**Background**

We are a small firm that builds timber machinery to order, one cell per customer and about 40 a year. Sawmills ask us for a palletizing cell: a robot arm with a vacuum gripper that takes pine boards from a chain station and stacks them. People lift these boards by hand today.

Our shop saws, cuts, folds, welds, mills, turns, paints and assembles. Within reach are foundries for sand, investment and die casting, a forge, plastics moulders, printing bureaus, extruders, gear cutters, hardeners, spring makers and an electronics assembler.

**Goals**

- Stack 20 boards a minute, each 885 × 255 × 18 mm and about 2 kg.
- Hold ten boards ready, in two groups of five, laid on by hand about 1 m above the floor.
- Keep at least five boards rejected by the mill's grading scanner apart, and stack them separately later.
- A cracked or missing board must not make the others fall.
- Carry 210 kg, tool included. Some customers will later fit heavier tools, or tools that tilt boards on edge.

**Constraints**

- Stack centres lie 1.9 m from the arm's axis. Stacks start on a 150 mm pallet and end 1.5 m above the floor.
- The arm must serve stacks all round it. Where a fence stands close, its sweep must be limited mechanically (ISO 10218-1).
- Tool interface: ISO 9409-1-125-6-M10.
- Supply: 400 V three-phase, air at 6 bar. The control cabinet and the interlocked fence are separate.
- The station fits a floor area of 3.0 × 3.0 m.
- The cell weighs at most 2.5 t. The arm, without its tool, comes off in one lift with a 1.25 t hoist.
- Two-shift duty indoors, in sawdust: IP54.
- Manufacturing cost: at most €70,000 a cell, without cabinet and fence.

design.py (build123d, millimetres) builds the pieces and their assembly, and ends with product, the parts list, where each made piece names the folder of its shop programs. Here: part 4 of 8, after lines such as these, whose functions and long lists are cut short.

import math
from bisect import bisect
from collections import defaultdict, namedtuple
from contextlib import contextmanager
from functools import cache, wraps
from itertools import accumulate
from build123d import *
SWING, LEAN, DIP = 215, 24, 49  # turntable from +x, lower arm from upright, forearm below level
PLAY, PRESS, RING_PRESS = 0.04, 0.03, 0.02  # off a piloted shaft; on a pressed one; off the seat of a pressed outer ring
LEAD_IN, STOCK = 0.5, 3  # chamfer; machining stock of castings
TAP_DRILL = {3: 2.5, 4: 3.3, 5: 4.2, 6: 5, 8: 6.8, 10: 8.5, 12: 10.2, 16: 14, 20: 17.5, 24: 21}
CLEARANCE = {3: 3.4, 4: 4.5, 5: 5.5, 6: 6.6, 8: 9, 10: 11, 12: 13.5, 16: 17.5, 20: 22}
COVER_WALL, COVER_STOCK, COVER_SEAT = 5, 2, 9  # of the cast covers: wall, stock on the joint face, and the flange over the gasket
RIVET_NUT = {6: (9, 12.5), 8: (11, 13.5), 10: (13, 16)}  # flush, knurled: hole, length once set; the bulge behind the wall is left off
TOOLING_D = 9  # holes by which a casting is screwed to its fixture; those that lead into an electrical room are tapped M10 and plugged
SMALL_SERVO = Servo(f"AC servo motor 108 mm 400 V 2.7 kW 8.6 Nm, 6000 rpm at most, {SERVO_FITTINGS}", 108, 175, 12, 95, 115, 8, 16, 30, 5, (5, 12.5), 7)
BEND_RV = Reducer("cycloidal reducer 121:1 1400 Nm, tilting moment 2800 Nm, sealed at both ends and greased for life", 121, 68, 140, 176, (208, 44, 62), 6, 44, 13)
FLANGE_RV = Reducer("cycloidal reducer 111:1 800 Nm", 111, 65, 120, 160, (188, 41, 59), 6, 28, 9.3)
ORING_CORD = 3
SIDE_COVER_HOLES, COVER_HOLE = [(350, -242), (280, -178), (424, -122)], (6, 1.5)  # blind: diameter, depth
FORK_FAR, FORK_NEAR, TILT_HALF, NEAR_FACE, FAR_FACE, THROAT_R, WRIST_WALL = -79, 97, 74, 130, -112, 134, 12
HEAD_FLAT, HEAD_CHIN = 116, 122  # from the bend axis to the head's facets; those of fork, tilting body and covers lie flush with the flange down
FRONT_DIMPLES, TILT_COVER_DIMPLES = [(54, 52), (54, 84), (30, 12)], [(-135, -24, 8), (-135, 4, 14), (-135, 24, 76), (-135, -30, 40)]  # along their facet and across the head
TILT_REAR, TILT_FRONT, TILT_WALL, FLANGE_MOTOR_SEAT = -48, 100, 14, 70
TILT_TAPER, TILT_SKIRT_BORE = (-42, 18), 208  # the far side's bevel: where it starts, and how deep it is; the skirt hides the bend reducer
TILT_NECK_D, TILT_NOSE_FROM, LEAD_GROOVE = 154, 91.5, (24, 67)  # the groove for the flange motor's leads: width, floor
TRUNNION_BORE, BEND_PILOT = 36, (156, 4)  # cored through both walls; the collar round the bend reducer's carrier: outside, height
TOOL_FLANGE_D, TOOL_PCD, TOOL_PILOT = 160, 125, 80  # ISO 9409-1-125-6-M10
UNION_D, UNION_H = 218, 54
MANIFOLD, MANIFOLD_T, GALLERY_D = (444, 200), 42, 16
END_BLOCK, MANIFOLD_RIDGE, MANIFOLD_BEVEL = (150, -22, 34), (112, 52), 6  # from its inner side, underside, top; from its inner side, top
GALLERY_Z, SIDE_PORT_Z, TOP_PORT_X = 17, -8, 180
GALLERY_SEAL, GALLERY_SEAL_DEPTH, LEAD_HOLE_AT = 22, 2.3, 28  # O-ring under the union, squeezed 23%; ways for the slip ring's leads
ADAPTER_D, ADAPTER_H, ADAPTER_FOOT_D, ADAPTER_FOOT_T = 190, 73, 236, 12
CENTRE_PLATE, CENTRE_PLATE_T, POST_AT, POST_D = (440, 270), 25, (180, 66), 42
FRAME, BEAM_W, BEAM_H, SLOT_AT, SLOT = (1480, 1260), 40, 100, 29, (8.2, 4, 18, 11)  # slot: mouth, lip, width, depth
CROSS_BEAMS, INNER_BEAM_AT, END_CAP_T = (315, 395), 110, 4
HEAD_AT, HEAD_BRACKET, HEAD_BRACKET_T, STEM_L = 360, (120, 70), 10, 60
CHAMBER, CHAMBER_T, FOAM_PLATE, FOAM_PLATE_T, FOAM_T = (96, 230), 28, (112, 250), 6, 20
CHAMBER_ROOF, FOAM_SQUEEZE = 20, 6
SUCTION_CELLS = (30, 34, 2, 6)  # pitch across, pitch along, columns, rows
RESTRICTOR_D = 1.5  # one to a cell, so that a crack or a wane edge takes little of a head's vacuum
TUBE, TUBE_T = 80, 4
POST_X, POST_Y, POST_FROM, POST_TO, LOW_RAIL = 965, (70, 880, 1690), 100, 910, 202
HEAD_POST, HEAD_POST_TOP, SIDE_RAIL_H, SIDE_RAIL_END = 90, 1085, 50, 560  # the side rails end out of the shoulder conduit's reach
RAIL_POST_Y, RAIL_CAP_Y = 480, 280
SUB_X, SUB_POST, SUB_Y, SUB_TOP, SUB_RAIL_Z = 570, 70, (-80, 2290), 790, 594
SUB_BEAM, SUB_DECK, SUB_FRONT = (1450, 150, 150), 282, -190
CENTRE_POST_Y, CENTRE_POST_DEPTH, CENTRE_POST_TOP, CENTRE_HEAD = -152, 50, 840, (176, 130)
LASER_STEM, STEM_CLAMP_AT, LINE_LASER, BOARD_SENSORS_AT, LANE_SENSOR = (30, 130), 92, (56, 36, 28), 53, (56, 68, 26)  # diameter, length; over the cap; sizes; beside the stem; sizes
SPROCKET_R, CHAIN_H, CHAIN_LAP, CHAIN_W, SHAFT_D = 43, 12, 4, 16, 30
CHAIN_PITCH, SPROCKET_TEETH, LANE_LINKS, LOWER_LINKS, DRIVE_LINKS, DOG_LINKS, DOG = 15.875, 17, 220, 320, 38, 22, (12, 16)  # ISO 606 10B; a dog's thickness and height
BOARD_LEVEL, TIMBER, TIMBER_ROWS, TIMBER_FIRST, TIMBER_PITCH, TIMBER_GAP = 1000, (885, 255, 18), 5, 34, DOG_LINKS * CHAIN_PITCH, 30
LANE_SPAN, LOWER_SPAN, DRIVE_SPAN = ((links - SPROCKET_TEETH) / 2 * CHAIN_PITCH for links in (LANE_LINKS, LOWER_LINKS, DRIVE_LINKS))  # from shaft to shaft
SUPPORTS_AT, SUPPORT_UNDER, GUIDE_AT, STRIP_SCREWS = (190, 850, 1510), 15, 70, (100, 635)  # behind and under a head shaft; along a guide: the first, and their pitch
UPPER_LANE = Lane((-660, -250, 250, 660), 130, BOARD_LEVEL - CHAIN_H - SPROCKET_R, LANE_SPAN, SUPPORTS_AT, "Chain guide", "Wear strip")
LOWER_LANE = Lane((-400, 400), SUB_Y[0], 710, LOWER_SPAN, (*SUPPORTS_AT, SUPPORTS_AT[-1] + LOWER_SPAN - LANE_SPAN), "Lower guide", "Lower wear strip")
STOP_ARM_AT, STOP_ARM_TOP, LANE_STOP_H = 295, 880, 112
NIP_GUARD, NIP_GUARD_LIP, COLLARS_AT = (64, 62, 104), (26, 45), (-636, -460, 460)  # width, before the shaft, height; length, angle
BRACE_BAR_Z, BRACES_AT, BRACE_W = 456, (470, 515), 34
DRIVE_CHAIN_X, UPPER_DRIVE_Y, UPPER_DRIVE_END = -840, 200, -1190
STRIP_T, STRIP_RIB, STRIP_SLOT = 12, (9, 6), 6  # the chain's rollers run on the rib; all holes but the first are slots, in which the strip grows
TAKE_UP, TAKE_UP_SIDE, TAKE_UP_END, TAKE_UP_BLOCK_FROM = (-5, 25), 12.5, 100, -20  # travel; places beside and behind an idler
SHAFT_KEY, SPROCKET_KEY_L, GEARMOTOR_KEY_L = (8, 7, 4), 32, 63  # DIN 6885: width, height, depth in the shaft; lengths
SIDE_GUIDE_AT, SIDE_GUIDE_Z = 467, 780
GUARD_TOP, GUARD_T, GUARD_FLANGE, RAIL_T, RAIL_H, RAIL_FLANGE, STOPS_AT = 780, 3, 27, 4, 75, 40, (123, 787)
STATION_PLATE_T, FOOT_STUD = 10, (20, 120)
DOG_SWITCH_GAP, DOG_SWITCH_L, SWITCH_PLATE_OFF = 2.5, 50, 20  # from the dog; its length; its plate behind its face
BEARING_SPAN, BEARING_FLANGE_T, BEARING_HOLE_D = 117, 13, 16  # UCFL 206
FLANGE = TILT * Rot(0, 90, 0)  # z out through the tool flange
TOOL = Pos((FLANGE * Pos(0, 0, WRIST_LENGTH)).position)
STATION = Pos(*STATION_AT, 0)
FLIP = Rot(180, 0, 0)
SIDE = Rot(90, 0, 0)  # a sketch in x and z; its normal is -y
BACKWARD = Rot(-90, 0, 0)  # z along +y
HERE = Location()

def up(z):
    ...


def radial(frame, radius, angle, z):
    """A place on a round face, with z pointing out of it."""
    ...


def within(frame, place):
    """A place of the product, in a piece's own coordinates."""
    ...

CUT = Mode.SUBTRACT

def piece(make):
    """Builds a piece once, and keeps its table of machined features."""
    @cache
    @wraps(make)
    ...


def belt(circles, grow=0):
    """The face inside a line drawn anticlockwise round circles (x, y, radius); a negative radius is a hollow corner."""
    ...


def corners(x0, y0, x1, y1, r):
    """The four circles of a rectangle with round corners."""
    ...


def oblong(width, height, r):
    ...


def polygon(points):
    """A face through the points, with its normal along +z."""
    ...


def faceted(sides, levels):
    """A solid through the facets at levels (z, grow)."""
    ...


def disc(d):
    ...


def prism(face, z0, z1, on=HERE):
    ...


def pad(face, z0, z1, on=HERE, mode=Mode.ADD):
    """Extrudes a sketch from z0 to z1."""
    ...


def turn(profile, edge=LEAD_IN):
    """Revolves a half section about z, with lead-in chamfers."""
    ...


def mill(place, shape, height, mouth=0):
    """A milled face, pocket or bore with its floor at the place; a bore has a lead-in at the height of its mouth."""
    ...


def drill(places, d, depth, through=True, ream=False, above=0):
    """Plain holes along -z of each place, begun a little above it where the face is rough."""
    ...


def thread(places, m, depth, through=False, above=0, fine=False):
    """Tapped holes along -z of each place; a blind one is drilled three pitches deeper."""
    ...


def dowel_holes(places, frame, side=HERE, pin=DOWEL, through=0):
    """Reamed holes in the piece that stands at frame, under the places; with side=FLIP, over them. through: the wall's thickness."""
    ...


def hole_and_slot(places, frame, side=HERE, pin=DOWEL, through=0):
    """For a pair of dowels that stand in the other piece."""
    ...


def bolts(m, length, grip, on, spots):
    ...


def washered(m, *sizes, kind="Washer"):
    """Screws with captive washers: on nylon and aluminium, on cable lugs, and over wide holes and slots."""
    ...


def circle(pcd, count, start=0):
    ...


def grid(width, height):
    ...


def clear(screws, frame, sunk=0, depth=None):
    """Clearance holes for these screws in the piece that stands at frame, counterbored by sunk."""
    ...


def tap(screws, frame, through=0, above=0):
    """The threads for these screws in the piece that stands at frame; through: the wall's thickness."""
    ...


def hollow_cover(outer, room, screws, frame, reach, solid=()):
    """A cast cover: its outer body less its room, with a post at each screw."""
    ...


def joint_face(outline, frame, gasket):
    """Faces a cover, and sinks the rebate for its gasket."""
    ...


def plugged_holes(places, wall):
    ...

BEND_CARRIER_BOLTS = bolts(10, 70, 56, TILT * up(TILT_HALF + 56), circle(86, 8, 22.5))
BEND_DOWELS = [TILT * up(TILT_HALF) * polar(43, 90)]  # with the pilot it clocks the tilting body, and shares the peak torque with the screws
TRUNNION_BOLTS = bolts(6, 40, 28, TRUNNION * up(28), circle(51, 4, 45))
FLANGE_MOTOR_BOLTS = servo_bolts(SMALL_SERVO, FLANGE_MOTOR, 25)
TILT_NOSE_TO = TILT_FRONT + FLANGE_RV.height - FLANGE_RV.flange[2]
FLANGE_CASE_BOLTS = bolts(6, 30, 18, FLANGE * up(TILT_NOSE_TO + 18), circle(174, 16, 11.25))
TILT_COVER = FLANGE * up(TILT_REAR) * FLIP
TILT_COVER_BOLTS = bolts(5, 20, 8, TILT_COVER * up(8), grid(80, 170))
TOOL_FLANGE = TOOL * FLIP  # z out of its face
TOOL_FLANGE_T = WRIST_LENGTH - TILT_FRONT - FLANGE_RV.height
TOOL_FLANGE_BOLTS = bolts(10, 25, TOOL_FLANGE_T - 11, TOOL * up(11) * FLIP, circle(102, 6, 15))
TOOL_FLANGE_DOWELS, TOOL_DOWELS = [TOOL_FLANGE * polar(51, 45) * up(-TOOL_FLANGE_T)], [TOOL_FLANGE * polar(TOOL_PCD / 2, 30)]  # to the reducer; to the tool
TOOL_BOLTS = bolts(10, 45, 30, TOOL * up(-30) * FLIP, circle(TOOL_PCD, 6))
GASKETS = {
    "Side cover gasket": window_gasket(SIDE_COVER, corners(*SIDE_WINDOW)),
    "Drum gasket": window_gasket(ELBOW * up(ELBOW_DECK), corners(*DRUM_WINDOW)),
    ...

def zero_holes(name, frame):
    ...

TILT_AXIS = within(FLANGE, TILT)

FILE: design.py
TILT_FACETS = [(0, TILT_NOSE_FROM + 2), (90 - DIP, HEAD_CHIN), *((90 + 45 * k, HEAD_FLAT) for k in range(5)), (DIP - 90, HEAD_CHIN)]
TILT_TOOLING = [Pos(0, side * y, z) for side in (-1, 1) for y, z in ((83, -22), (72, 48))]  # through both side walls
TILT_DRAINS = [Pos(0, side * 104, TILT_REAR) * FLIP for side in (-1, 1)]  # from under the cover; they also hold it to the plate
TILT_TOOLING_HOLES = [at * Rot(0, side * 90, 0) * up(TILT_HALF) for at in TILT_TOOLING for side in (-1, 1)]


def tilt_head(wall=0):
    """The faceted body about the bend axis that tilting body and cover share; with a wall, the room inside it."""
    (start, bevel), half = TILT_TAPER, TILT_HALF - 2
    solid = faceted(TILT_FACETS, [(-half, -bevel - wall), (start, -wall), (FORK_NEAR - 2, -wall)])
    return TILT_AXIS * (solid & prism(disc(400), wall - half, half - wall) if wall else solid - prism(disc(TILT_SKIRT_BORE), half, FORK_NEAR))


def on_facet(angle, along, across):
    return radial(TILT_AXIS, HEAD_FLAT, angle, across) * Pos(0, along, 0)


@cache
def tilt_casting():
    with BuildPart() as part:
        add(tilt_head())
        pad(oblong(HEAD_FLAT, HEAD_FLAT + 4, 4), TILT_HALF - 2, FORK_NEAR, TILT_AXIS * Pos(HEAD_FLAT / 2, 0, 0), CUT)  # the skirt ends beside the nose
        pad(disc(BEND_RV.carrier + 2), -TILT_HALF - STOCK, 0, TILT_AXIS)
        pad(disc(BEND_PILOT[0]), 0, TILT_HALF + BEND_PILOT[1], TILT_AXIS)
        pad(disc(TILT_NECK_D), 60, TILT_NOSE_FROM)
        pad(disc(FLANGE_RV.flange[0]), TILT_NOSE_FROM, TILT_NOSE_TO + STOCK)
        pad(disc(400), TILT_REAR, TILT_NOSE_TO + STOCK, mode=Mode.INTERSECT)
        # cored rooms
        add((tilt_head(TILT_WALL) & prism(disc(400), TILT_REAR + TILT_WALL, FLANGE_MOTOR_SEAT - STOCK)).cut(*(prism(disc(TOOLING_D + 8), -140, 0, at) for at in TILT_DRAINS)), mode=CUT)
        pad(oblong(SMALL_SERVO.frame + 8, SMALL_SERVO.frame + 8, 12), TILT_REAR - 1, FLANGE_MOTOR_SEAT - STOCK, mode=CUT)
        pad(disc(SMALL_SERVO.pilot - 2 * STOCK), 60, TILT_FRONT + 5, mode=CUT)
        pad(disc(FLANGE_RV.body - 2 * STOCK), TILT_FRONT + 2, TILT_NOSE_TO + 5, mode=CUT)
        pad(oblong(20, LEAD_GROOVE[0], 4), TILT_REAR - 1, 0, Pos(LEAD_GROOVE[1] - 10, 0, 0), CUT)
        pad(disc(TRUNNION_BORE), -TILT_HALF - 5, TILT_HALF + 5, TILT_AXIS, CUT)
    return part.part


@piece
def make_tilting_body():
    with BuildPart() as part:
        add(tilt_casting())
        floor = TILT_FRONT - 0.5
        mill(up(TILT_NOSE_TO), FLANGE_RV.flange[0] + 6, STOCK + 1)
        mill(up(floor), FLANGE_RV.body, TILT_NOSE_TO - floor + 2, mouth=TILT_NOSE_TO - floor)
        mill(up(FLANGE_MOTOR_SEAT) * FLIP, oblong(SMALL_SERVO.frame + 4, SMALL_SERVO.frame + 4, 12), STOCK + 1)
        mill(up(FLANGE_MOTOR_SEAT - 1), SMALL_SERVO.pilot, floor - FLANGE_MOTOR_SEAT + 3, mouth=floor - FLANGE_MOTOR_SEAT + 1)
        mill(TILT_AXIS * up(TILT_HALF), BEND_RV.carrier, BEND_PILOT[1] + 1, mouth=BEND_PILOT[1])
        mill(TILT_AXIS * FLIP * up(TILT_HALF), BEND_RV.carrier + 8, STOCK + 1)
        mill(TILT_AXIS * FLIP * up(TILT_HALF - 5), 42, 7, mouth=5)
        for screws in (BEND_CARRIER_BOLTS, TRUNNION_BOLTS):
            tap(screws, FLANGE, through=TILT_HALF - SMALL_SERVO.frame / 2 - 3)
        dowel_holes(BEND_DOWELS, FLANGE)
        zero_holes("Tilting body", FLANGE)
        plugged_holes(TILT_TOOLING_HOLES, TILT_WALL + 4)
        drill(TILT_DRAINS, TOOLING_D, 124)
        tap(FLANGE_CASE_BOLTS, FLANGE)
        tap(TILT_COVER_BOLTS, FLANGE, through=TILT_WALL)
        drill([on_facet(-90, *at) for at in FRONT_DIMPLES], *COVER_HOLE, through=False)
        tap(FLANGE_MOTOR_BOLTS, FLANGE, through=TILT_FRONT - FLANGE_MOTOR_SEAT)
    return part.part


@cache
def tilt_cover_casting():
    over = lambda z: prism(disc(400), z, 100)
    outer, room = (within(TILT_COVER, FLANGE) * tilt_head(wall) for wall in (0, COVER_WALL + 1))
    with BuildPart() as part:
        hollow_cover(outer & over(-COVER_STOCK), room & over(COVER_SEAT), TILT_COVER_BOLTS, TILT_COVER, 70)
        pad(GASKETS["Tilt cover gasket"].opening & oblong(2 * (TILT_HALF - 3 - COVER_WALL), 200, 1), -COVER_STOCK, COVER_SEAT + 1, mode=CUT)
    return part.part


@piece
def make_tilt_cover():
    with BuildPart() as part:
        add(tilt_cover_casting())
        joint_face(corners(-FORK_NEAR - 4, -HEAD_FLAT - 4, TILT_HALF + 2, HEAD_FLAT + 4, 12), TILT_COVER, GASKETS["Tilt cover gasket"])
        clear(TILT_COVER_BOLTS, TILT_COVER, sunk=30)
        drill([within(TILT_COVER, FLANGE * on_facet(*at)) for at in TILT_COVER_DIMPLES], *COVER_HOLE, through=False)
    return part.part


@piece
def make_tool_flange():
    back = -TOOL_FLANGE_T
    with BuildPart() as part:
        turn([(0, back), (FLANGE_RV.carrier, back), (FLANGE_RV.carrier, back - 4), (TOOL_FLANGE_D, back - 4), (TOOL_FLANGE_D, 0), (TOOL_PILOT, 0), (TOOL_PILOT, -8), (0, -8)])  # ISO 9409-1-125-6-M10
        clear(TOOL_FLANGE_BOLTS, TOOL_FLANGE, sunk=11)
        thread([within(TOOL_FLANGE, p) * up(-TOOL_BOLTS.grip) for p in TOOL_BOLTS.places], 10, -back + 4, through=True)
        dowel_holes(TOOL_DOWELS, TOOL_FLANGE)
        dowel_holes(TOOL_FLANGE_DOWELS, TOOL_FLANGE, FLIP)
        zero_holes("Tool flange", TOOL_FLANGE)
    return part.part


# ================================================================ gripper
MANIFOLD_AT = TOOL * up(-UNION_H - MANIFOLD_T)
ADAPTER_AT = MANIFOLD_AT * up(-ADAPTER_H)
CENTRE_PLATE_AT = ADAPTER_AT * up(-CENTRE_PLATE_T)
GRIPPER_FRAME = CENTRE_PLATE_AT * up(-BEAM_H / 2)
ALONG_X, ALONG_Y = Location(Plane.YZ), Location(Plane.XZ)  # a section's x is level and its y upright
HEAD_X = sum(CROSS_BEAMS) / 2
HEADS = [GRIPPER_FRAME * Pos(x, y, -BEAM_H / 2 - HEAD_BRACKET_T) for x, y in grid(2 * HEAD_X, 2 * HEAD_AT)]
CHAMBER_DROP = up(-STEM_L - CHAMBER_T)
EJECTORS = [GRIPPER_FRAME * Rot(0, 0, a) * Pos(HEAD_X, 0, BEAM_H / 2) for a in (0, 180)]
MANIFOLD_PORTS = [MANIFOLD_AT * Rot(0, 0, a) * port for a in (0, 180) for port in (Pos(TOP_PORT_X, 0, END_BLOCK[2]), Pos(MANIFOLD[0] / 2, 0, SIDE_PORT_Z) * Rot(0, 90, 0))]
GALLERY_PLUGS = [radial(MANIFOLD_AT, MANIFOLD[0] / 2, a, GALLERY_Z) for a in (0, 180)]
MANIFOLD_BEVELS = [(MANIFOLD_RIDGE[0], MANIFOLD_RIDGE[1], -1), (END_BLOCK[0], MANIFOLD_RIDGE[1], 1), (MANIFOLD[0] / 2, END_BLOCK[2], 1)]  # an edge's x and z, and the way that it faces

STACK_BOLTS = bolts(10, 70, MANIFOLD_T + 14, MANIFOLD_AT * up(-14) * FLIP, circle(TOOL_PCD, 6, 30))
ADAPTER_BOLTS = bolts(8, 30, ADAPTER_FOOT_T, ADAPTER_AT * up(ADAPTER_FOOT_T), circle(214, 8, 22.5))
UNION_DOWELS, MANIFOLD_DOWELS, ADAPTER_DOWELS = ([on * at for at in circle(pcd, 2, angle)] for on, pcd, angle in ((MANIFOLD_AT * up(MANIFOLD_T), 84, 45), (MANIFOLD_AT, 170, 60), (ADAPTER_AT, 214, 0)))
POST_BOLTS = bolts(10, 130, END_BLOCK[2] + ADAPTER_H, MANIFOLD_AT * up(END_BLOCK[2]), grid(2 * POST_AT[0], 2 * POST_AT[1]))
CENTRE_PLATE_BOLTS = bolts(8, 25, 15 + SLOT[1], CENTRE_PLATE_AT * up(15), [*grid(400, 2 * INNER_BEAM_AT), *grid(220, 2 * INNER_BEAM_AT)])
SLOT_PAIR = [(s * (CROSS_BEAMS[1] - HEAD_X), 0) for s in (-1, 1)]
HEAD_BOLTS = [bolts(8, 20, HEAD_BRACKET_T + SLOT[1], at * FLIP, SLOT_PAIR) for at in HEADS]
EJECTOR_BOLTS = [bolts(8, 50, 40 + SLOT[1], at * up(40), [(x, 2 * x) for x, _ in SLOT_PAIR]) for at in EJECTORS]
CHAMBER_BOLTS = [bolts(5, 30, 24, at * CHAMBER_DROP * up(24), grid(76, 212)) for at in HEADS]
CORES = [(0, -SLOT_AT), (0, SLOT_AT)]
JOINT_PLATE_T = 3
LONG_BEAM_AT, SIDE_BEAM_AT = (FRAME[1] - BEAM_W) / 2, (FRAME[0] - BEAM_W) / 2
JOINT_PLATES = [GRIPPER_FRAME * Rot(0, 0, a) * Pos(x, -FRAME[1] / 2, 0) * ALONG_Y for a in (0, 180) for x in (-HEAD_X, HEAD_X)]
JOINT_BOLTS = [bolts(8, 65, BEAM_W + JOINT_PLATE_T, at * up(JOINT_PLATE_T), grid(CROSS_BEAMS[1] - CROSS_BEAMS[0], 2 * SLOT_AT)) for at in JOINT_PLATES]
CORNER_BOLTS = [washered(8, 65, BEAM_W, GRIPPER_FRAME * Rot(0, 0, a) * Pos(FRAME[0] / 2, 0, 0) * ALONG_X, grid(2 * LONG_BEAM_AT, 2 * SLOT_AT), kind="Wide washer") for a in (0, 180)]
INNER_BOLTS = [washered(8, 65, BEAM_W, GRIPPER_FRAME * Rot(0, 0, a) * Pos(CROSS_BEAMS[0] + BEAM_W / 2, 0, 0) * ALONG_X, grid(2 * INNER_BEAM_AT, 2 * SLOT_AT), kind="Wide washer") for a in (0, 180)]
SLING_BOLTS = [washered(8, 12, SLOT[1], GRIPPER_FRAME * Rot(0, 0, a) * Pos(SIDE_BEAM_AT, 0, BEAM_H / 2), [(0, -560), (0, 560)], kind="Wide washer") for a in (0, 180)]  # they keep the nuts for the lifting eyes in place
BEAM_LENGTH = {"long": FRAME[0] - 2 * BEAM_W, "side": FRAME[1] - 2 * END_CAP_T, "cross": FRAME[1] - 2 * BEAM_W, "inner": 2 * CROSS_BEAMS[0] - BEAM_W}


def slot_outline(play=0):
    """A T-slot, from the face at y = 0 inward."""
    mouth, lip, wide, deep = SLOT
    half = [(mouth / 2, 0), (mouth / 2, lip), (wide / 2 - play, lip), (wide / 2 - play, lip + 2.5), (4.5 - play, deep - play)][2 * bool(play):]
    return [*half, *((-x, y) for x, y in half[::-1])]


@cache
def beam_section():
    """Aluminium profile 40 x 100 with six 8 mm slots."""
    slots = [Pos(0, -BEAM_H / 2, 0), Pos(0, BEAM_H / 2, 0) * Rot(0, 0, 180), *(Pos(s * BEAM_W / 2, y, 0) * Rot(0, 0, s * 90) for s in (-1, 1) for _, y in CORES)]
    return oblong(BEAM_W, BEAM_H, 2).cut(*(at * polygon(slot_outline()) for at in slots), *(Pos(*at, 0) * disc(TAP_DRILL[8]) for at in CORES), oblong(BEAM_W - 7, 33, 3)).faces()[0]


def beam(length, holes=(), tapped=True):
    with BuildPart() as part:
        pad(beam_section(), -length / 2, length / 2)
        if tapped:
            thread([end * Pos(*at, length / 2) for end in (HERE, FLIP) for at in CORES], 8, 26, through=True)
        if holes:
            drill([Pos(BEAM_W / 2, y, s * z) * Rot(0, 90, 0) for z in holes for s in ((-1, 1) if z else (1,)) for _, y in CORES], CLEARANCE[8], BEAM_W)
    return part.part


@piece
def make_long_beam():
    return beam(BEAM_LENGTH["long"], (0, *CROSS_BEAMS))


@piece
def make_side_beam():
    return beam(BEAM_LENGTH["side"], [LONG_BEAM_AT], tapped=False)


@piece
def make_cross_beam():
    return beam(BEAM_LENGTH["cross"], [INNER_BEAM_AT])


@piece
def make_inner_beam():
    return beam(BEAM_LENGTH["inner"])


@piece
def make_joint_plate():
    with BuildPart() as part:
        pad(oblong(108, BEAM_H, 3), 0, JOINT_PLATE_T)
        clear(JOINT_BOLTS[0], JOINT_PLATES[0], depth=JOINT_PLATE_T)
    return part.part


@piece
def make_manifold():
    (length, width), (block_from, under, top), (ridge_from, ridge_top) = MANIFOLD, END_BLOCK, MANIFOLD_RIDGE
    across = lambda x0, x1: belt(corners(x0, -width / 2 - 12, x1, width / 2 + 12, 11))
    with BuildPart() as part:
        pad(oblong(length, width, 6), under, ridge_top)
        mill(up(MANIFOLD_T), across(-ridge_from, ridge_from), ridge_top - MANIFOLD_T)
        mill(FLIP, across(-block_from, block_from), -under)
        for end in (HERE, Rot(0, 0, 180)):
            mill(end * up(top), across(block_from, length / 2 + 12), ridge_top - top)
            for x, z, way in MANIFOLD_BEVELS:
                pad(polygon([(x, z), (x, z - MANIFOLD_BEVEL), (x - way * MANIFOLD_BEVEL, z)]), -width / 2, width / 2, end * SIDE, CUT)
        clear(STACK_BOLTS._replace(places=[p * up(-14) for p in STACK_BOLTS.places]), MANIFOLD_AT, depth=MANIFOLD_T)
        clear(POST_BOLTS, MANIFOLD_AT, depth=top - under)
        ports, plugs = ([within(MANIFOLD_AT, p) for p in places] for places in (MANIFOLD_PORTS, GALLERY_PLUGS))
        thread(ports, 20, 13, fine=True)
        drill(ports[::2], GALLERY_D, top - SIDE_PORT_Z + 5, through=False)
        drill(ports[1::2], GALLERY_D - 2, length / 2 - TOP_PORT_X, through=False)
        drill([up(MANIFOLD_T)], GALLERY_D + 2, MANIFOLD_T - GALLERY_Z + 4, through=False)
        thread(plugs, 20, 25)
        drill(plugs, GALLERY_D, length / 2 + 1)
        mill(up(MANIFOLD_T - GALLERY_SEAL_DEPTH), GALLERY_SEAL + 2 * ORING_CORD, GALLERY_SEAL_DEPTH)
        drill([Pos(0, s * LEAD_HOLE_AT, MANIFOLD_T) for s in (-1, 1)], 12, MANIFOLD_T)
        dowel_holes(UNION_DOWELS, MANIFOLD_AT)
        hole_and_slot(MANIFOLD_DOWELS, MANIFOLD_AT, FLIP)
        thread([Pos(0, -width / 2, MANIFOLD_T / 2) * ALONG_Y], 8, 12)
    return part.part


@piece
def make_gripper_adapter():
    with BuildPart() as part:
        turn([(160, 0), (ADAPTER_FOOT_D, 0), (ADAPTER_FOOT_D, ADAPTER_FOOT_T), (ADAPTER_D, ADAPTER_FOOT_T), (ADAPTER_D, ADAPTER_H, 1.5), (80, ADAPTER_H), (80, ADAPTER_H - 14), (160, ADAPTER_H - 14)])
        clear(STACK_BOLTS, ADAPTER_AT, depth=14)
        clear(ADAPTER_BOLTS, ADAPTER_AT)
        dowel_holes(MANIFOLD_DOWELS, ADAPTER_AT)
        dowel_holes(ADAPTER_DOWELS, ADAPTER_AT, FLIP, through=ADAPTER_FOOT_T)
    return part.part


@piece
def make_manifold_post():
    length = ADAPTER_H + END_BLOCK[1]
    with BuildPart() as part:
        turn([(CLEARANCE[10], 0), (POST_D - 14, 0), (POST_D - 14, 16), (POST_D, 16, 4), (POST_D, length), (CLEARANCE[10], length)], edge=1)
    return part.part


@piece
def make_centre_plate():
    with BuildPart() as part:
        pad(oblong(*CENTRE_PLATE, 12), 0, CENTRE_PLATE_T)
        mill(up(-0.5), 160, CENTRE_PLATE_T + 1)
        clear(CENTRE_PLATE_BOLTS, CENTRE_PLATE_AT, sunk=10, depth=15)
        hole_and_slot(ADAPTER_DOWELS, CENTRE_PLATE_AT)
        for screws in (ADAPTER_BOLTS, POST_BOLTS):
            tap(screws, CENTRE_PLATE_AT, through=CENTRE_PLATE_T)
    return part.part


@piece
def make_head_bracket():
    with BuildPart() as part:
        pad(oblong(*HEAD_BRACKET, 8), 0, HEAD_BRACKET_T)
        clear(HEAD_BOLTS[0], HEADS[0], depth=HEAD_BRACKET_T)
        thread([up(HEAD_BRACKET_T)], 20, HEAD_BRACKET_T, through=True, fine=True)
    return part.part


@piece
def make_suction_chamber():
    with BuildPart() as part:
        pad(oblong(*CHAMBER, 10), 0, CHAMBER_T)
        mill(up(CHAMBER_T - CHAMBER_ROOF) * FLIP, oblong(CHAMBER[0] - 24, CHAMBER[1] - 34, 12), CHAMBER_T - CHAMBER_ROOF)
        clear(CHAMBER_BOLTS[0], HEADS[0] * CHAMBER_DROP, sunk=CHAMBER_T - 24)
        thread([up(CHAMBER_T)], 20, CHAMBER_ROOF, through=True, fine=True)
    return part.part


def suction_cells():
    across, along, columns, rows = SUCTION_CELLS
    return GridLocations(across + 14, along, columns, rows).local_locations


@piece
def make_foam_plate():
    with BuildPart() as part:
        pad(oblong(*FOAM_PLATE, 8), -FOAM_PLATE_T, 0)
        drill(suction_cells(), RESTRICTOR_D, FOAM_PLATE_T)
        tap(CHAMBER_BOLTS[0], HEADS[0] * CHAMBER_DROP, through=FOAM_PLATE_T)
    return part.part


@piece
def make_suction_foam():
    with BuildPart() as part:
        pad(oblong(FOAM_PLATE[0] - 2, FOAM_PLATE[1] - 2, 8), 0, FOAM_T)
        for cell in suction_cells():
            pad(oblong(30, 22, 10), 0, FOAM_T, cell, CUT)
    return part.part


# ================================================================ station
Stock = namedtuple("Stock", "w h wall length")  # a steel tube, or with no wall a bar, along z from 0; with no h it is round
HEAD_X_AT = POST_X + (TUBE + HEAD_POST) / 2
INSIDE = POST_X - TUBE / 2
SIDE_RAIL_Z = HEAD_POST_TOP - SIDE_RAIL_H
SILL_H = SUB_DECK - LOW_RAIL - TUBE / 2
SECTIONS = {
    "Frame post": Stock(TUBE, TUBE, TUBE_T, POST_TO - POST_FROM),
    "Cross tube": Stock(TUBE, TUBE, TUBE_T, 2 * INSIDE),
    "Side tube": Stock(TUBE, TUBE, TUBE_T, POST_Y[1] - POST_Y[0] - TUBE),
    "Head post": Stock(HEAD_POST, HEAD_POST, TUBE_T, HEAD_POST_TOP - POST_FROM),
    "Rail post": Stock(HEAD_POST, HEAD_POST, TUBE_T, SIDE_RAIL_Z - POST_TO + TUBE),
    "Side rail": Stock(HEAD_POST, SIDE_RAIL_H, TUBE_T, SIDE_RAIL_END - HEAD_POST),
    "Top tube": Stock(30, TUBE, 3, 2 * INSIDE),
    "Guide support": Stock(60, 40, 3, 2 * POST_X + TUBE),
    "Lower support": Stock(60, 40, 3, 2 * SUB_X + 50),
    "Chain guide": Stock(2 * TAKE_UP_SIDE, 20, 0, 1470),
    "Lower guide": Stock(2 * TAKE_UP_SIDE, 20, 0, 2260),
    "Divider": Stock(20, 60, 0, 1380),
    "Tensioner block": Stock(20, 40, 0, 85),
    "Tensioner lug": Stock(40, STATION_PLATE_T, 0, 40),
    "Side guide": Stock(30, 0, 0, 1500),
    "Guide stand": Stock(STATION_PLATE_T, 40, 0, 85),
    "Sill": Stock(TUBE, SILL_H, TUBE_T, SUB_Y[1] + SUB_POST / 2 - SUB_FRONT - SUB_BEAM[1]),
    "Front beam": Stock(SUB_BEAM[1], SUB_BEAM[2], 5, SUB_BEAM[0]),
    "Inner post": Stock(SUB_POST, SUB_POST, TUBE_T, SUB_TOP - SUB_DECK),
    "Rear post": Stock(SUB_POST, SUB_POST, TUBE_T, SUB_TOP - SUB_DECK),
    "Inner tube": Stock(SUB_POST, TUBE, TUBE_T, 2 * SUB_X - SUB_POST),
    "Post sleeve": Stock(16, 0, 2.5, SUB_POST),  # keeps the bearings' bolts from crushing the post
    "Guide rod": Stock(50, 0, 4, SUB_Y[1] - SUB_Y[0] - SUB_POST),
    "Centre foot": Stock(200, 100, 5, SUB_DECK - SUB_BEAM[2] - 2 * STATION_PLATE_T),
    "Centre post": Stock(SUB_POST, CENTRE_POST_DEPTH, TUBE_T, CENTRE_POST_TOP - SUB_DECK - STATION_PLATE_T),
    "Support post": Stock(40, 40, 3, LOWER_LANE.z - SUPPORT_UNDER - 20 - SUB_DECK),
    "Brace bar": Stock(40, 25, 0, 250),
    "Stop arm": Stock(60, 25, 0, POST_Y[0] - TUBE / 2 - CENTRE_POST_Y - CENTRE_POST_DEPTH / 2 - STATION_PLATE_T),
    "Stem clamp": Stock(60, 50, 0, 55),
    "Board stop": Stock(50, 25, 0, 92),
    "Stop seat": Stock(50, 25, 0, 70),
    "Upper drive shaft": Stock(SHAFT_D, 0, 0, 385),
    "Head shaft": Stock(SHAFT_D, 0, 0, 2 * (INSIDE - STATION_PLATE_T) - 4),
    "Lower shaft": Stock(SHAFT_D, 0, 0, 2 * SUB_X + 235),
    "Timber board": Stock(TIMBER[1], TIMBER[2], 0, TIMBER[0]),
}
FRONT_FACE = POST_Y[0] - TUBE / 2
RAIL_BOLT_Z, GUARD_BOLT_Z = (835, 885), (125, 325, 725)
FRONT_RAIL = STATION * Pos(0, FRONT_FACE, 0) * ALONG_Y  # x across, y up, z toward the viewer
RAIL_BOLTS = bolts(8, 16, RAIL_T, FRONT_RAIL * up(RAIL_T), [(s * POST_X, z) for s in (-1, 1) for z in RAIL_BOLT_Z])
FRAME_POSTS = [STATION * Pos(s * POST_X, y, POST_FROM) for y in POST_Y for s in (-1, 1)]
HEAD_POSTS = [STATION * Pos(s * HEAD_X_AT, HEAD_POST / 2, POST_FROM) for s in (-1, 1)]
GUARDS = [STATION * Pos(s * HEAD_X_AT, -GUARD_T, POST_FROM) * BACKWARD for s in (-1, 1)]  # z into the post, y down
GUARD_BOLTS = [bolts(8, 16, GUARD_T, at * FLIP, [(0, z - POST_FROM) for z in GUARD_BOLT_Z]) for at in GUARDS]
HEAD_POST_BOLTS = [bolts(6, 12, 0, at * Pos(0, -HEAD_POST / 2, 0) * ALONG_Y, [(x, z) for x in (-14, 14) for z in (790, 900, 940)]) for at in HEAD_POSTS]  # for the plant's guards
SIDE_RAILS = [STATION * Pos(s * HEAD_X_AT, HEAD_POST, SIDE_RAIL_Z + SIDE_RAIL_H / 2) * BACKWARD for s in (-1, 1)]
GUSSET_HOLES = [(40, 0), (240, 0)]
GUSSETS = [STATION * Pos(s * (HEAD_X_AT - HEAD_POST / 2) - (s > 0) * RAIL_T, HEAD_POST, SIDE_RAIL_Z + SIDE_RAIL_H / 2) * ALONG_X for s in (-1, 1)]
GUSSET_BOLTS = [bolts(8, 16, RAIL_T, GUSSETS[0] * up(RAIL_T), GUSSET_HOLES), bolts(8, 16, RAIL_T, GUSSETS[1] * FLIP, GUSSET_HOLES)]
RAIL_TABS = [at * Pos(SIDE_RAIL_END - HEAD_POST - 50, 0, 0) for at in GUSSETS]
RAIL_TAB_BOLTS = [bolts(8, 16, RAIL_T, on, [(-25, 0), (25, 0)]) for on in (RAIL_TABS[0] * up(RAIL_T), RAIL_TABS[1] * FLIP)]
TOP_TUBE = STATION * Pos(-INSIDE, FRONT_FACE + SECTIONS["Top tube"].w / 2, POST_TO - TUBE / 2) * ALONG_X
TOP_TUBE_BOLTS = washered(10, 20, 0, FRONT_RAIL, [(x, POST_TO - TUBE / 2) for x in (-800, 800)])  # for the plant's guards
RAIL_TOPS = [STATION * Pos(s * HEAD_X_AT, 0, HEAD_POST_TOP) for s in (-1, 1)]
RAIL_CAP_BOLTS = [bolts(8, 30, 18, at * Pos(0, RAIL_CAP_Y, 18), [(0, 0)]) for at in RAIL_TOPS]
SCANNER = RAIL_TOPS[1] * Pos(20, 420, 0)
SCANNER_BOLTS = bolts(6, 20, 8, SCANNER * up(8), [(0, -52), (0, 52)])
BOARD_STOPS = [STATION * Pos(s * x, FRONT_FACE - RAIL_T - 12.5, BOARD_LEVEL - 80) for s in (-1, 1) for x in STOPS_AT]
STOP_SEATS = [STATION * Pos(s * x, FRONT_FACE + SECTIONS["Stop seat"].h / 2, POST_TO) for s in (-1, 1) for x in STOPS_AT]  # welded on the top tube: they take the push, not the rail
STOP_BOLTS = [bolts(8, 50, 25 + RAIL_T, at * Pos(0, -12.5, 0) * ALONG_Y, [(0, 20), (0, 48)]) for at in BOARD_STOPS]
FRONT_BEAM = STATION * Pos(-SUB_BEAM[0] / 2, SUB_FRONT + SUB_BEAM[1] / 2, SUB_DECK - SUB_BEAM[2] / 2) * ALONG_X
BEAM_PLATES = [STATION * Pos(s * x, SUB_FRONT, SUB_DECK - 66) * ALONG_Y for s in (-1, 1) for x in (477, 669)]
POST_PLATES = [STATION * Pos(s * POST_X, FRONT_FACE, POST_FROM + 65) * ALONG_Y for s in (-1, 1)]
BEAM_PLATE_BOLTS, POST_PLATE_BOLTS = ([bolts(8, 16, RAIL_T, at * up(RAIL_T), grid(36, 86)) for at in plates] for plates in (BEAM_PLATES, POST_PLATES))
CENTRE_POST = STATION * Pos(0, CENTRE_POST_Y, SUB_DECK)
CENTRE_POST_BOLTS = bolts(10, 25, STATION_PLATE_T, CENTRE_POST * up(STATION_PLATE_T), [(-56, 0), (56, 0)])
CENTRE_FOOT = STATION * Pos(0, SUB_FRONT + SUB_BEAM[1] / 2, STATION_PLATE_T)
FOOT_HANGER = CENTRE_FOOT * Pos(0, -SECTIONS["Centre foot"].h / 2, 94) * ALONG_Y
FOOT_HANGER_BOLTS = washered(10, 30, STATION_PLATE_T, FOOT_HANGER * up(STATION_PLATE_T), [(-80, 0), (80, 0)])
CENTRE_CAP = CENTRE_POST * up(CENTRE_POST_TOP - SUB_DECK)
CENTRE_HEAD_AT = CENTRE_CAP * Pos(0, CENTRE_POST_DEPTH / 2, -CENTRE_HEAD[1] / 2) * BACKWARD
CENTRE_HEAD_BOLTS = washered(10, 16, 0, CENTRE_HEAD_AT * FLIP, grid(140, 90))  # for a buffer strip
CENTRE_HEAD_SIDE_BOLTS = [washered(5, 10, 0, CENTRE_HEAD_AT * up(STATION_PLATE_T / 2) * Rot(0, side * 90, 0) * up(CENTRE_HEAD[0] / 2), [(0, -32), (0, 32)]) for side in (-1, 1)]
BOARD_SENSORS = [CENTRE_CAP * Pos(s * BOARD_SENSORS_AT, 0, STATION_PLATE_T) for s in (-1, 1)]
LASER_STEM_AT = CENTRE_CAP * up(STATION_PLATE_T)  # its laser draws the middle line, by which the boards are laid on
LASER_STEM_BOLT = bolts(10, 130, LASER_STEM[1] - 12, LASER_STEM_AT * up(LASER_STEM[1] - 12), [(0, 0)])
STEM_CLAMP = LASER_STEM_AT * up(STEM_CLAMP_AT)
STEM_CLAMP_SET = Pos(0, -SECTIONS["Stem clamp"].h / 2, 26) * ALONG_Y
LINE_LASER_AT = STEM_CLAMP * up(SECTIONS["Stem clamp"].length)
LINE_LASER_BOLTS = bolts(5, 40, LINE_LASER[2], LINE_LASER_AT * up(LINE_LASER[2]), [(-22, 0), (22, 0)])
LANE_SENSORS = [FRONT_RAIL * Pos(s * STOPS_AT[0], POST_TO - TUBE / 2, 0) for s in (-1, 1)]  # they look down at the lower lane's end
LANE_SENSOR_BOLTS = [bolts(6, 40, LANE_SENSOR[2], at * up(LANE_SENSOR[2]), grid(38, 48)) for at in LANE_SENSORS]
STOP_ARMS = [FRONT_RAIL * Pos(s * STOP_ARM_AT, STOP_ARM_TOP - SECTIONS["Stop arm"].h / 2, 0) for s in (-1, 1)]
LANE_STOPS = [at * up(SECTIONS["Stop arm"].length) for at in STOP_ARMS]  # in line with the centre head
LANE_STOP_BOLTS = [bolts(8, 25, STATION_PLATE_T, at * up(STATION_PLATE_T), [(-14, 0), (14, 0)]) for at in LANE_STOPS]
INNER_TUBES = [STATION * Pos(SUB_POST / 2 - SUB_X, y, SUB_RAIL_Z) * ALONG_X for y in SUB_Y]
NIP_GUARDS = [STATION * Pos(x, LOWER_LANE.y - NIP_GUARD[1] - GUARD_T, SUB_RAIL_Z + TUBE / 2) * BACKWARD * Rot(0, 0, 180) for x in LOWER_LANE.chains]  # y up, z toward the sprocket
NIP_GUARD_BOLTS = [bolts(6, 16, GUARD_T, at * Pos(0, GUARD_T, NIP_GUARD[1] - 16) * BACKWARD, [(-21, 0), (21, 0)]) for at in NIP_GUARDS]
SUPPORT_POSTS = [[STATION * Pos(s * SUB_X, LOWER_LANE.y + y, SUB_DECK) for s in (-1, 1)] for y in SUPPORTS_AT]
BRACE_BAR_Y = LOWER_LANE.y + SUPPORTS_AT[0] - (SECTIONS["Support post"].h + SECTIONS["Brace bar"].w) / 2
INNER_POSTS = [STATION * Pos(s * SUB_X, y, SUB_DECK) for y in SUB_Y for s in (-1, 1)]
BEARING_PLATES = [STATION * Pos(x, UPPER_LANE.y, UPPER_LANE.z) * ALONG_X for x in (-INSIDE, -STATION_PLATE_T / 2, INSIDE - STATION_PLATE_T)]
BEARING_HOLES = [(-BEARING_SPAN / 2, 0), (BEARING_SPAN / 2, 0)]
UPPER_DRIVE_Z = UPPER_LANE.z - math.sqrt(DRIVE_SPAN ** 2 - (UPPER_DRIVE_Y - UPPER_LANE.y) ** 2)
UPPER_SHAFTS = {"upper drive": (UPPER_DRIVE_Y, UPPER_DRIVE_Z), "upper head": UPPER_LANE[1:3]}
SHAFTS = {name: STATION * Pos(0, y, z) * ALONG_X for name, (y, z) in (UPPER_SHAFTS | {"lower drive": LOWER_LANE[1:3]}).items()}
SHAFT_BEARINGS = {
    "upper drive": [SHAFTS["upper drive"] * up(STATION_PLATE_T - INSIDE)],
    "upper head": [*(plate * up(STATION_PLATE_T) for plate in BEARING_PLATES[:2]), BEARING_PLATES[2] * FLIP],
    "lower drive": [SHAFTS["lower drive"] * end * up(SUB_POST / 2 - SUB_X) * Rot(0, 0, 90) for end in (HERE, FLIP)],
}
SHAFT_BEARING_BOLTS = {name: [washered(10, *((30, BEARING_FLANGE_T) if name in UPPER_SHAFTS else (100, BEARING_FLANGE_T + SUB_POST)), at * up(BEARING_FLANGE_T), BEARING_HOLES) for at in places] for name, places in SHAFT_BEARINGS.items()}
INSERT_TURN = {name: Rot(0, 0, 90 * (name in UPPER_SHAFTS)) for name in SHAFTS}  # keeps the set screws clear of the bolts
MOTOR_PLATE = SHAFTS["upper drive"] * FLIP * up(HEAD_X_AT + HEAD_POST / 2)
UPPER_GEARMOTOR = MOTOR_PLATE * up(STATION_PLATE_T)  # z out along the shaft, y down
UPPER_GEARMOTOR_BOLTS = bolts(10, 20, 12, UPPER_GEARMOTOR * up(12), [(-66, -26), (66, -26), (0, -72)])
LOWER_GEARMOTOR = SHAFTS["lower drive"] * up(SUB_X + SUB_POST / 2) * Rot(0, 0, 180)
Shaft = namedtuple("Shaft", "piece start sprockets gearmotor")  # places along x: of its end, its sprockets and its gear motor's key
SHAFT_PARTS = {
    "upper drive": Shaft("Upper drive shaft", UPPER_DRIVE_END, (DRIVE_CHAIN_X,), UPPER_DRIVE_END + 40),
    "upper head": Shaft("Head shaft", -SECTIONS["Head shaft"].length / 2, (DRIVE_CHAIN_X, *UPPER_LANE.chains), None),
    "lower drive": Shaft("Lower shaft", -SUB_X - 120, LOWER_LANE.chains, SUB_X + 78),
}
SHAFT_COLLARS, COLLAR_SET = [SHAFTS["lower drive"] * up(x) * (HERE if x > 0 else FLIP) for x in COLLARS_AT], radial(HERE, 24, 180, 16)  # their flanges keep splinters out of the bearings
SPROCKET_MIDDLE = 12.5  # of its hub, from its teeth


def shaft_key(name, x):
    """The floor of a keyway."""
    return SHAFTS[name] * Rot(0, 90, 0) * Pos(-x, 0, SHAFT_D / 2 - SHAFT_KEY[2])


SUPPORT = SECTIONS["Guide support"]
DECK = SUPPORT.h / 2 - SUPPORT_UNDER  # the supports' top, over a head shaft
CHAINS = [(lane, x) for lane in (UPPER_LANE, LOWER_LANE) for x in lane.chains]
GUIDES = [STATION * Pos(x, lane.y + GUIDE_AT, lane.z + DECK + SECTIONS["Chain guide"].h / 2) * BACKWARD for lane, x in CHAINS]  # y down
STRIP_BOLTS = [bolts(5, 16, STRIP_T / 2, at * Pos(0, -(SECTIONS["Chain guide"].h + STRIP_T) / 2, 0) * SIDE, [(0, along) for along in range(STRIP_SCREWS[0], SECTIONS[lane.guide].length, STRIP_SCREWS[1])]) for at, (lane, _) in zip(GUIDES, CHAINS)]
# Each chain has a tail idler of its own on a slotted plate: x back, y up. A screw draws it back, and its axle clamps it
IDLERS = [STATION * Pos(x, lane.y + lane.span, lane.z) * ALONG_X for lane, x in CHAINS]
TAKE_UP_OUT = TAKE_UP_SIDE + STATION_PLATE_T + SECTIONS["Tensioner block"].w / 2
TAKE_UP_BLOCK, TAKE_UP_LUG = Pos(TAKE_UP_BLOCK_FROM, 0, TAKE_UP_OUT) * Rot(0, 90, 0), Pos(TAKE_UP_END + STATION_PLATE_T / 2, 0, TAKE_UP_SIDE) * Rot(0, 0, 90)
AXLE_BOLTS = [washered(16, 55, 2 * TAKE_UP_SIDE + STATION_PLATE_T, at * up(-TAKE_UP_SIDE) * FLIP, [(0, 0)]) for at in IDLERS]
TAKE_UP_BOLTS = [bolts(10, 65, STATION_PLATE_T, at * Pos(TAKE_UP_END + STATION_PLATE_T, 0, TAKE_UP_OUT) * Rot(0, 90, 0), [(0, 0)]) for at in IDLERS]
SIDE_GUIDES = [STATION * Pos(s * SIDE_GUIDE_AT, LOWER_LANE.y + GUIDE_AT, SIDE_GUIDE_Z) * BACKWARD * Rot(0, 0, 90 - 90 * s) for s in (-1, 1)]  # x outward
STAND_X = SIDE_GUIDE_AT + (SECTIONS["Side guide"].w + STATION_PLATE_T) / 2
GUIDE_STANDS = [[STATION * Pos(s * STAND_X, LOWER_LANE.y + y, LOWER_LANE.z + DECK) for y in SUPPORTS_AT[::2]] for s in (-1, 1)]
SIDE_GUIDE_BOLTS = [bolts(8, 25, STATION_PLATE_T, at * Rot(0, 90, 0) * up(SECTIONS["Side guide"].w / 2 + STATION_PLATE_T), [(GUIDE_AT - y, 0) for y in SUPPORTS_AT[::2]]) for at in SIDE_GUIDES]
TERMINAL_BOX = HEAD_POSTS[0] * Pos(-HEAD_POST / 2, 14, 400) * ALONG_X * FLIP  # y down
TERMINAL_BOX_BOLTS = bolts(6, 16, 4, TERMINAL_BOX * up(4), [(0, -150), (0, 150)])
# At the pick position a dog on the outer chain's return run stands before the switch; the encoder counts each feed from there
RETURN_DOG_Y = 2 * UPPER_LANE.y + LANE_SPAN - TIMBER_FIRST - TIMBER[1] - (TIMBER_ROWS - 1) * TIMBER_PITCH - DOG[0] / 2
DOG_SWITCH = STATION * Pos(UPPER_LANE.chains[0] - CHAIN_W / 2 - DOG_SWITCH_GAP, RETURN_DOG_Y, UPPER_LANE.z - SPROCKET_R - CHAIN_H - DOG[1] / 2 - 1) * ALONG_X  # its face: x back, y up, z toward the dog
SWITCH_PLATE = DOG_SWITCH * up(-SWITCH_PLATE_OFF - STATION_PLATE_T)
STATION_EARTH_BOLT = washered(6, 12, 0, TERMINAL_BOX, [(14, 205)])
OUTRIGGER_FEET = [(1075, 60), (835, -180)]


def rivet_holes(screws, frame, wall=TUBE_T):
    """A tube's wall is too thin for a thread, and takes rivet nuts."""
    drill([within(frame, p) * up(-screws.grip) for p in screws.places], RIVET_NUT[screws.m][0], wall)


def stock_section(name):
    w, h, wall, _ = SECTIONS[name]
    if not h:
        return disc(w) - disc(w - 2 * wall) if wall else disc(w)
    return oblong(w, h, 2 * wall) - oblong(w - 2 * wall, h - 2 * wall, wall) if wall else polygon([(-w / 2, -h / 2), (w / 2, -h / 2), (w / 2, h / 2), (-w / 2, h / 2)])


@piece
def make_length(name):
    """A plain length of stock."""
    with BuildPart() as part:
        pad(stock_section(name), 0, SECTIONS[name].length)
    return part.part


@piece
def make_frame_post():
    with BuildPart() as part:
        pad(stock_section("Frame post"), 0, SECTIONS["Frame post"].length)
        rivet_holes(RAIL_BOLTS._replace(places=RAIL_BOLTS.places[:len(RAIL_BOLT_Z)]), FRAME_POSTS[0])
        rivet_holes(POST_PLATE_BOLTS[0], FRAME_POSTS[0])
    return part.part


@piece
def make_head_post():
    with BuildPart() as part:
        pad(stock_section("Head post"), 0, SECTIONS["Head post"].length)
        for screws in (GUARD_BOLTS[0], HEAD_POST_BOLTS[0], TERMINAL_BOX_BOLTS, STATION_EARTH_BOLT):
            rivet_holes(screws, HEAD_POSTS[0])
    return part.part


@piece
def make_side_rail():
    with BuildPart() as part:
        pad(stock_section("Side rail"), 0, SECTIONS["Side rail"].length)
        for screws, rail in zip(GUSSET_BOLTS + RAIL_TAB_BOLTS, 2 * SIDE_RAILS):
            rivet_holes(screws, rail)
        for screws in (RAIL_CAP_BOLTS[1], SCANNER_BOLTS):
            rivet_holes(screws, SIDE_RAILS[1])
    return part.part


@piece
def make_front_beam():
    with BuildPart() as part:
        pad(stock_section("Front beam"), 0, SECTIONS["Front beam"].length)
        for screws in (*BEAM_PLATE_BOLTS, CENTRE_POST_BOLTS):
            rivet_holes(screws, FRONT_BEAM, SECTIONS["Front beam"].wall)
    return part.part


@piece
def make_inner_post():
    bearing = within(INNER_POSTS[0], SHAFT_BEARINGS["lower drive"][0])
    with BuildPart() as part:
        pad(stock_section("Inner post"), 0, SECTIONS["Inner post"].length)
        for side in (bearing, bearing * up(-SUB_POST) * FLIP):
            mill(side * up(-TUBE_T - 1), 48, TUBE_T + 2)
            drill([side * Pos(*at, 0) for at in BEARING_HOLES], SECTIONS["Post sleeve"].w, TUBE_T)
        drill([Pos(0, -SUB_POST / 2, bearing.position.Z) * ALONG_Y], 14, TUBE_T)  # for the key of the gearmotor's set screw
    return part.part


@piece
def make_top_tube():
    with BuildPart() as part:
        pad(stock_section("Top tube"), 0, SECTIONS["Top tube"].length)
        for screws in (TOP_TUBE_BOLTS, *LANE_SENSOR_BOLTS):
            rivet_holes(screws, TOP_TUBE, SECTIONS["Top tube"].wall)
    return part.part


@piece
def make_inner_tube():
    with BuildPart() as part:
        pad(stock_section("Inner tube"), 0, SECTIONS["Inner tube"].length)
        for screws in NIP_GUARD_BOLTS:
            rivet_holes(screws, INNER_TUBES[0])
    return part.part


@piece
def make_centre_foot():
    with BuildPart() as part:
        pad(stock_section("Centre foot"), 0, SECTIONS["Centre foot"].length)
        rivet_holes(FOOT_HANGER_BOLTS, CENTRE_FOOT, SECTIONS["Centre foot"].wall)
    return part.part

@piece
def make_foot_hanger():  # its slots let the centre foot down to the floor once the frame is level
    top = SUB_DECK - SUB_BEAM[2] - FOOT_HANGER.position.Z
    with BuildPart() as part:
        pad(polygon([(-100, -26), (100, -26), (100, top), (-100, top)]), 0, STATION_PLATE_T)
        for at in FOOT_HANGER_BOLTS.places:
            pad(oblong(CLEARANCE[10], CLEARANCE[10] + 16, 5), -STATION_PLATE_T, 0, within(FOOT_HANGER, at), CUT)
    return part.part


@piece
def make_centre_post():
    length = SECTIONS["Centre post"].length
    with BuildPart() as part:
        pad(stock_section("Centre post"), 0, length)
        drill([Pos(0, -CENTRE_POST_DEPTH / 2, z) * ALONG_Y for z in (50, length - 12)], 9, TUBE_T)  # vents
    return part.part


@piece
def make_shaft(name):
    """A conveyor's shaft, with a keyway under each hub."""
    stock, start, sprockets, gearmotor = SHAFT_PARTS[name]
    keys = [(x + SPROCKET_MIDDLE, SPROCKET_KEY_L) for x in sprockets] + [(gearmotor, GEARMOTOR_KEY_L)] * bool(gearmotor)
    with BuildPart() as part:
        pad(stock_section(stock), 0, SECTIONS[stock].length)
        for x, length in keys:
            mill(within(SHAFTS[name] * up(start), shaft_key(name, x)), oblong(length, SHAFT_KEY[0], 3.99), SHAFT_KEY[2])
    return part.part


@piece
def make_chain_guide(lane):
    k = CHAINS.index((lane, lane.chains[0]))
    with BuildPart() as part:
        pad(stock_section(lane.guide), 0, SECTIONS[lane.guide].length)
        tap(STRIP_BOLTS[k], GUIDES[k])
    return part.part


@piece
def make_stop_arm():
    with BuildPart() as part:
        pad(stock_section("Stop arm"), 0, SECTIONS["Stop arm"].length)
        tap(LANE_STOP_BOLTS[0], STOP_ARMS[0])
    return part.part


@piece
def make_lane_stop():
    arm = SECTIONS["Stop arm"]
    with BuildPart() as part:
        pad(belt(corners(-arm.w / 2, arm.h / 2 - LANE_STOP_H, arm.w / 2, arm.h / 2, 5)), 0, STATION_PLATE_T)
        clear(LANE_STOP_BOLTS[0], LANE_STOPS[0])
    return part.part


@piece
def make_brace():  # from the front beam up under the brace bar: x back, y up
    foot, head = (SUB_FRONT + SUB_BEAM[1] - BRACE_W, SUB_DECK), (BRACE_BAR_Y, BRACE_BAR_Z - SECTIONS["Brace bar"].h / 2)
    with BuildPart() as part:
        pad(polygon([(x + side * BRACE_W / 2, y) for (x, y), side in ((foot, -1), (foot, 1), (head, 1), (head, -1))]), 0, STATION_PLATE_T)
    return part.part


@piece
def make_shaft_collar():
    with BuildPart() as part:
        turn([(SHAFT_D + PLAY, 0), (76, 0), (76, 6), (48, 6), (48, 26), (SHAFT_D + PLAY, 26)])
        thread([COLLAR_SET], 8, 11, through=True)
    return part.part


@piece
def make_side_guide():
    with BuildPart() as part:
        pad(stock_section("Side guide"), 0, SECTIONS["Side guide"].length)
        tap(SIDE_GUIDE_BOLTS[0], SIDE_GUIDES[0])
    return part.part


@piece
def make_guide_stand():
    with BuildPart() as part:
        pad(stock_section("Guide stand"), 0, SECTIONS["Guide stand"].length)
        clear(SIDE_GUIDE_BOLTS[0]._replace(places=SIDE_GUIDE_BOLTS[0].places[:1]), GUIDE_STANDS[0][0])
    return part.part


@piece
def make_tensioner_plate():
    root, slot = SUPPORTS_AT[-1] + SUPPORT.w / 2 - LANE_SPAN, CLEARANCE[16]
    with BuildPart() as part:
        pad(polygon([(root, DECK - SUPPORT.h), (TAKE_UP_END, -25), (TAKE_UP_END, 25), (root + 20, 25), (root, DECK)]), 0, STATION_PLATE_T)
        pad(oblong(TAKE_UP[1] - TAKE_UP[0] + slot, slot, 8), 0, STATION_PLATE_T, Pos(sum(TAKE_UP) / 2, 0, 0), CUT)
    return part.part


@piece
def make_tensioner_block():
    frame, block = IDLERS[0] * TAKE_UP_BLOCK, SECTIONS["Tensioner block"]
    with BuildPart() as part:
        pad(stock_section("Tensioner block"), 0, block.length)
        tap(AXLE_BOLTS[0], frame, through=block.w)
        thread([up(block.length)], 10, 47)
    return part.part


@piece
def make_tensioner_lug():
    with BuildPart() as part:
        pad(stock_section("Tensioner lug"), 0, SECTIONS["Tensioner lug"].length)
        clear(TAKE_UP_BOLTS[0], IDLERS[0] * TAKE_UP_LUG)
    return part.part


@piece
def make_post_shoe():
    with BuildPart() as part:
        pad(oblong(TUBE + 20, TUBE + 20, 8), 0, STATION_PLATE_T)
        drill([up(STATION_PLATE_T)], CLEARANCE[FOOT_STUD[0]], STATION_PLATE_T)
    return part.part


@piece
def make_rail_tab():
    with BuildPart() as part:
        pad(oblong(90, SIDE_RAIL_H, 4), 0, RAIL_T)
        clear(RAIL_TAB_BOLTS[0], RAIL_TABS[0])
    return part.part


@piece
def make_board_stop():
    with BuildPart() as part:
        pad(stock_section("Board stop"), 0, SECTIONS["Board stop"].length)
        clear(STOP_BOLTS[0], BOARD_STOPS[0], depth=SECTIONS["Board stop"].h)
    return part.part


@piece
def make_stop_seat():
    with BuildPart() as part:
        pad(stock_section("Stop seat"), 0, SECTIONS["Stop seat"].length)
        tap(STOP_BOLTS[0], STOP_SEATS[0], through=SECTIONS["Stop seat"].h)
    return part.part


@piece
def make_switch_plate():
    root = UPPER_LANE.y + SUPPORTS_AT[0] - SUPPORT.w / 2 - RETURN_DOG_Y
    top = UPPER_LANE.z + DECK - DOG_SWITCH.position.Z
    with BuildPart() as part:
        pad(polygon([(-16, -16), (16, -16), (root, top - SUPPORT.h + 8), (root, top - 8), (root - 20, top - 8), (-16, 16)]), 0, STATION_PLATE_T)
        thread([up(STATION_PLATE_T)], 12, STATION_PLATE_T, through=True, fine=True)
    return part.part


@piece
def make_station_foot():
    with BuildPart() as part:
        pad(oblong(100, 160, 8), 0, STATION_PLATE_T)
        drill([Pos(0, y, STATION_PLATE_T) for y in (-60, 60)], CLEARANCE[12], STATION_PLATE_T)  # floor anchors
        thread([up(STATION_PLATE_T)], FOOT_STUD[0], STATION_PLATE_T, through=True)
    return part.part


@piece
def make_centre_foot_plate():
    with BuildPart() as part:
        pad(oblong(280, 140, 8), 0, STATION_PLATE_T)
        drill([Pos(x, 0, STATION_PLATE_T) for x in (-122, 0, 122)], CLEARANCE[12], STATION_PLATE_T)
    return part.part


@piece
def make_outrigger():
    toe = OUTRIGGER_FEET[1]
    with BuildPart() as part:
        pad(polygon([(735, -10), (toe[0] - 38, -10), (toe[0] - 38, toe[1] - 35), (toe[0] + 38, toe[1] - 35), (toe[0] + 38, -10), (1108, -10), (1108, 122), (735, 122)]), 0, STATION_PLATE_T)
        drill([Pos(x, y, STATION_PLATE_T) for x, y in ((POST_X, POST_Y[0]), (HEAD_X_AT - 14, 30))], 12, STATION_PLATE_T)  # vents
        drill([Pos(x, y, STATION_PLATE_T) for x, y in OUTRIGGER_FEET], CLEARANCE[FOOT_STUD[0]], STATION_PLATE_T)
    return part.part


@piece
def make_bearing_plate(drive):  # the head shaft drops into its notch; the left one also carries the drive shaft
    front, rear, notch = FRONT_FACE + SECTIONS["Top tube"].w - UPPER_LANE.y, SUPPORTS_AT[0] - SUPPORT.w / 2, SHAFT_D + 10
    with BuildPart() as part:
        pad(belt(corners(front, UPPER_DRIVE_Z - UPPER_LANE.z - 42 if drive else -75, rear, 40, 4)), 0, STATION_PLATE_T)
        pad(belt(corners(-notch / 2, -notch / 2, notch / 2, 70, 19)), 0, STATION_PLATE_T, mode=CUT)
        tap(SHAFT_BEARING_BOLTS["upper head"][0], BEARING_PLATES[0], through=STATION_PLATE_T)
        if drive:
            tap(SHAFT_BEARING_BOLTS["upper drive"][0], BEARING_PLATES[0], through=STATION_PLATE_T)
            pad(disc(notch), -STATION_PLATE_T, 0, within(BEARING_PLATES[0], SHAFT_BEARINGS["upper drive"][0]), CUT)
    return part.part


@piece
def make_motor_plate():
    with BuildPart() as part:
        pad(belt(corners(-165, -92, 88, 70, 10)), 0, STATION_PLATE_T)
        pad(disc(50), 0, STATION_PLATE_T, mode=CUT)
        tap(UPPER_GEARMOTOR_BOLTS, MOTOR_PLATE, through=STATION_PLATE_T)
    return part.part


@piece
def make_beam_plate():
    with BuildPart() as part:
        pad(oblong(58, 110, 5), 0, RAIL_T)
        pad(oblong(30, 60, 5), 0, RAIL_T, mode=CUT)
        clear(BEAM_PLATE_BOLTS[0], BEAM_PLATES[0])
    return part.part
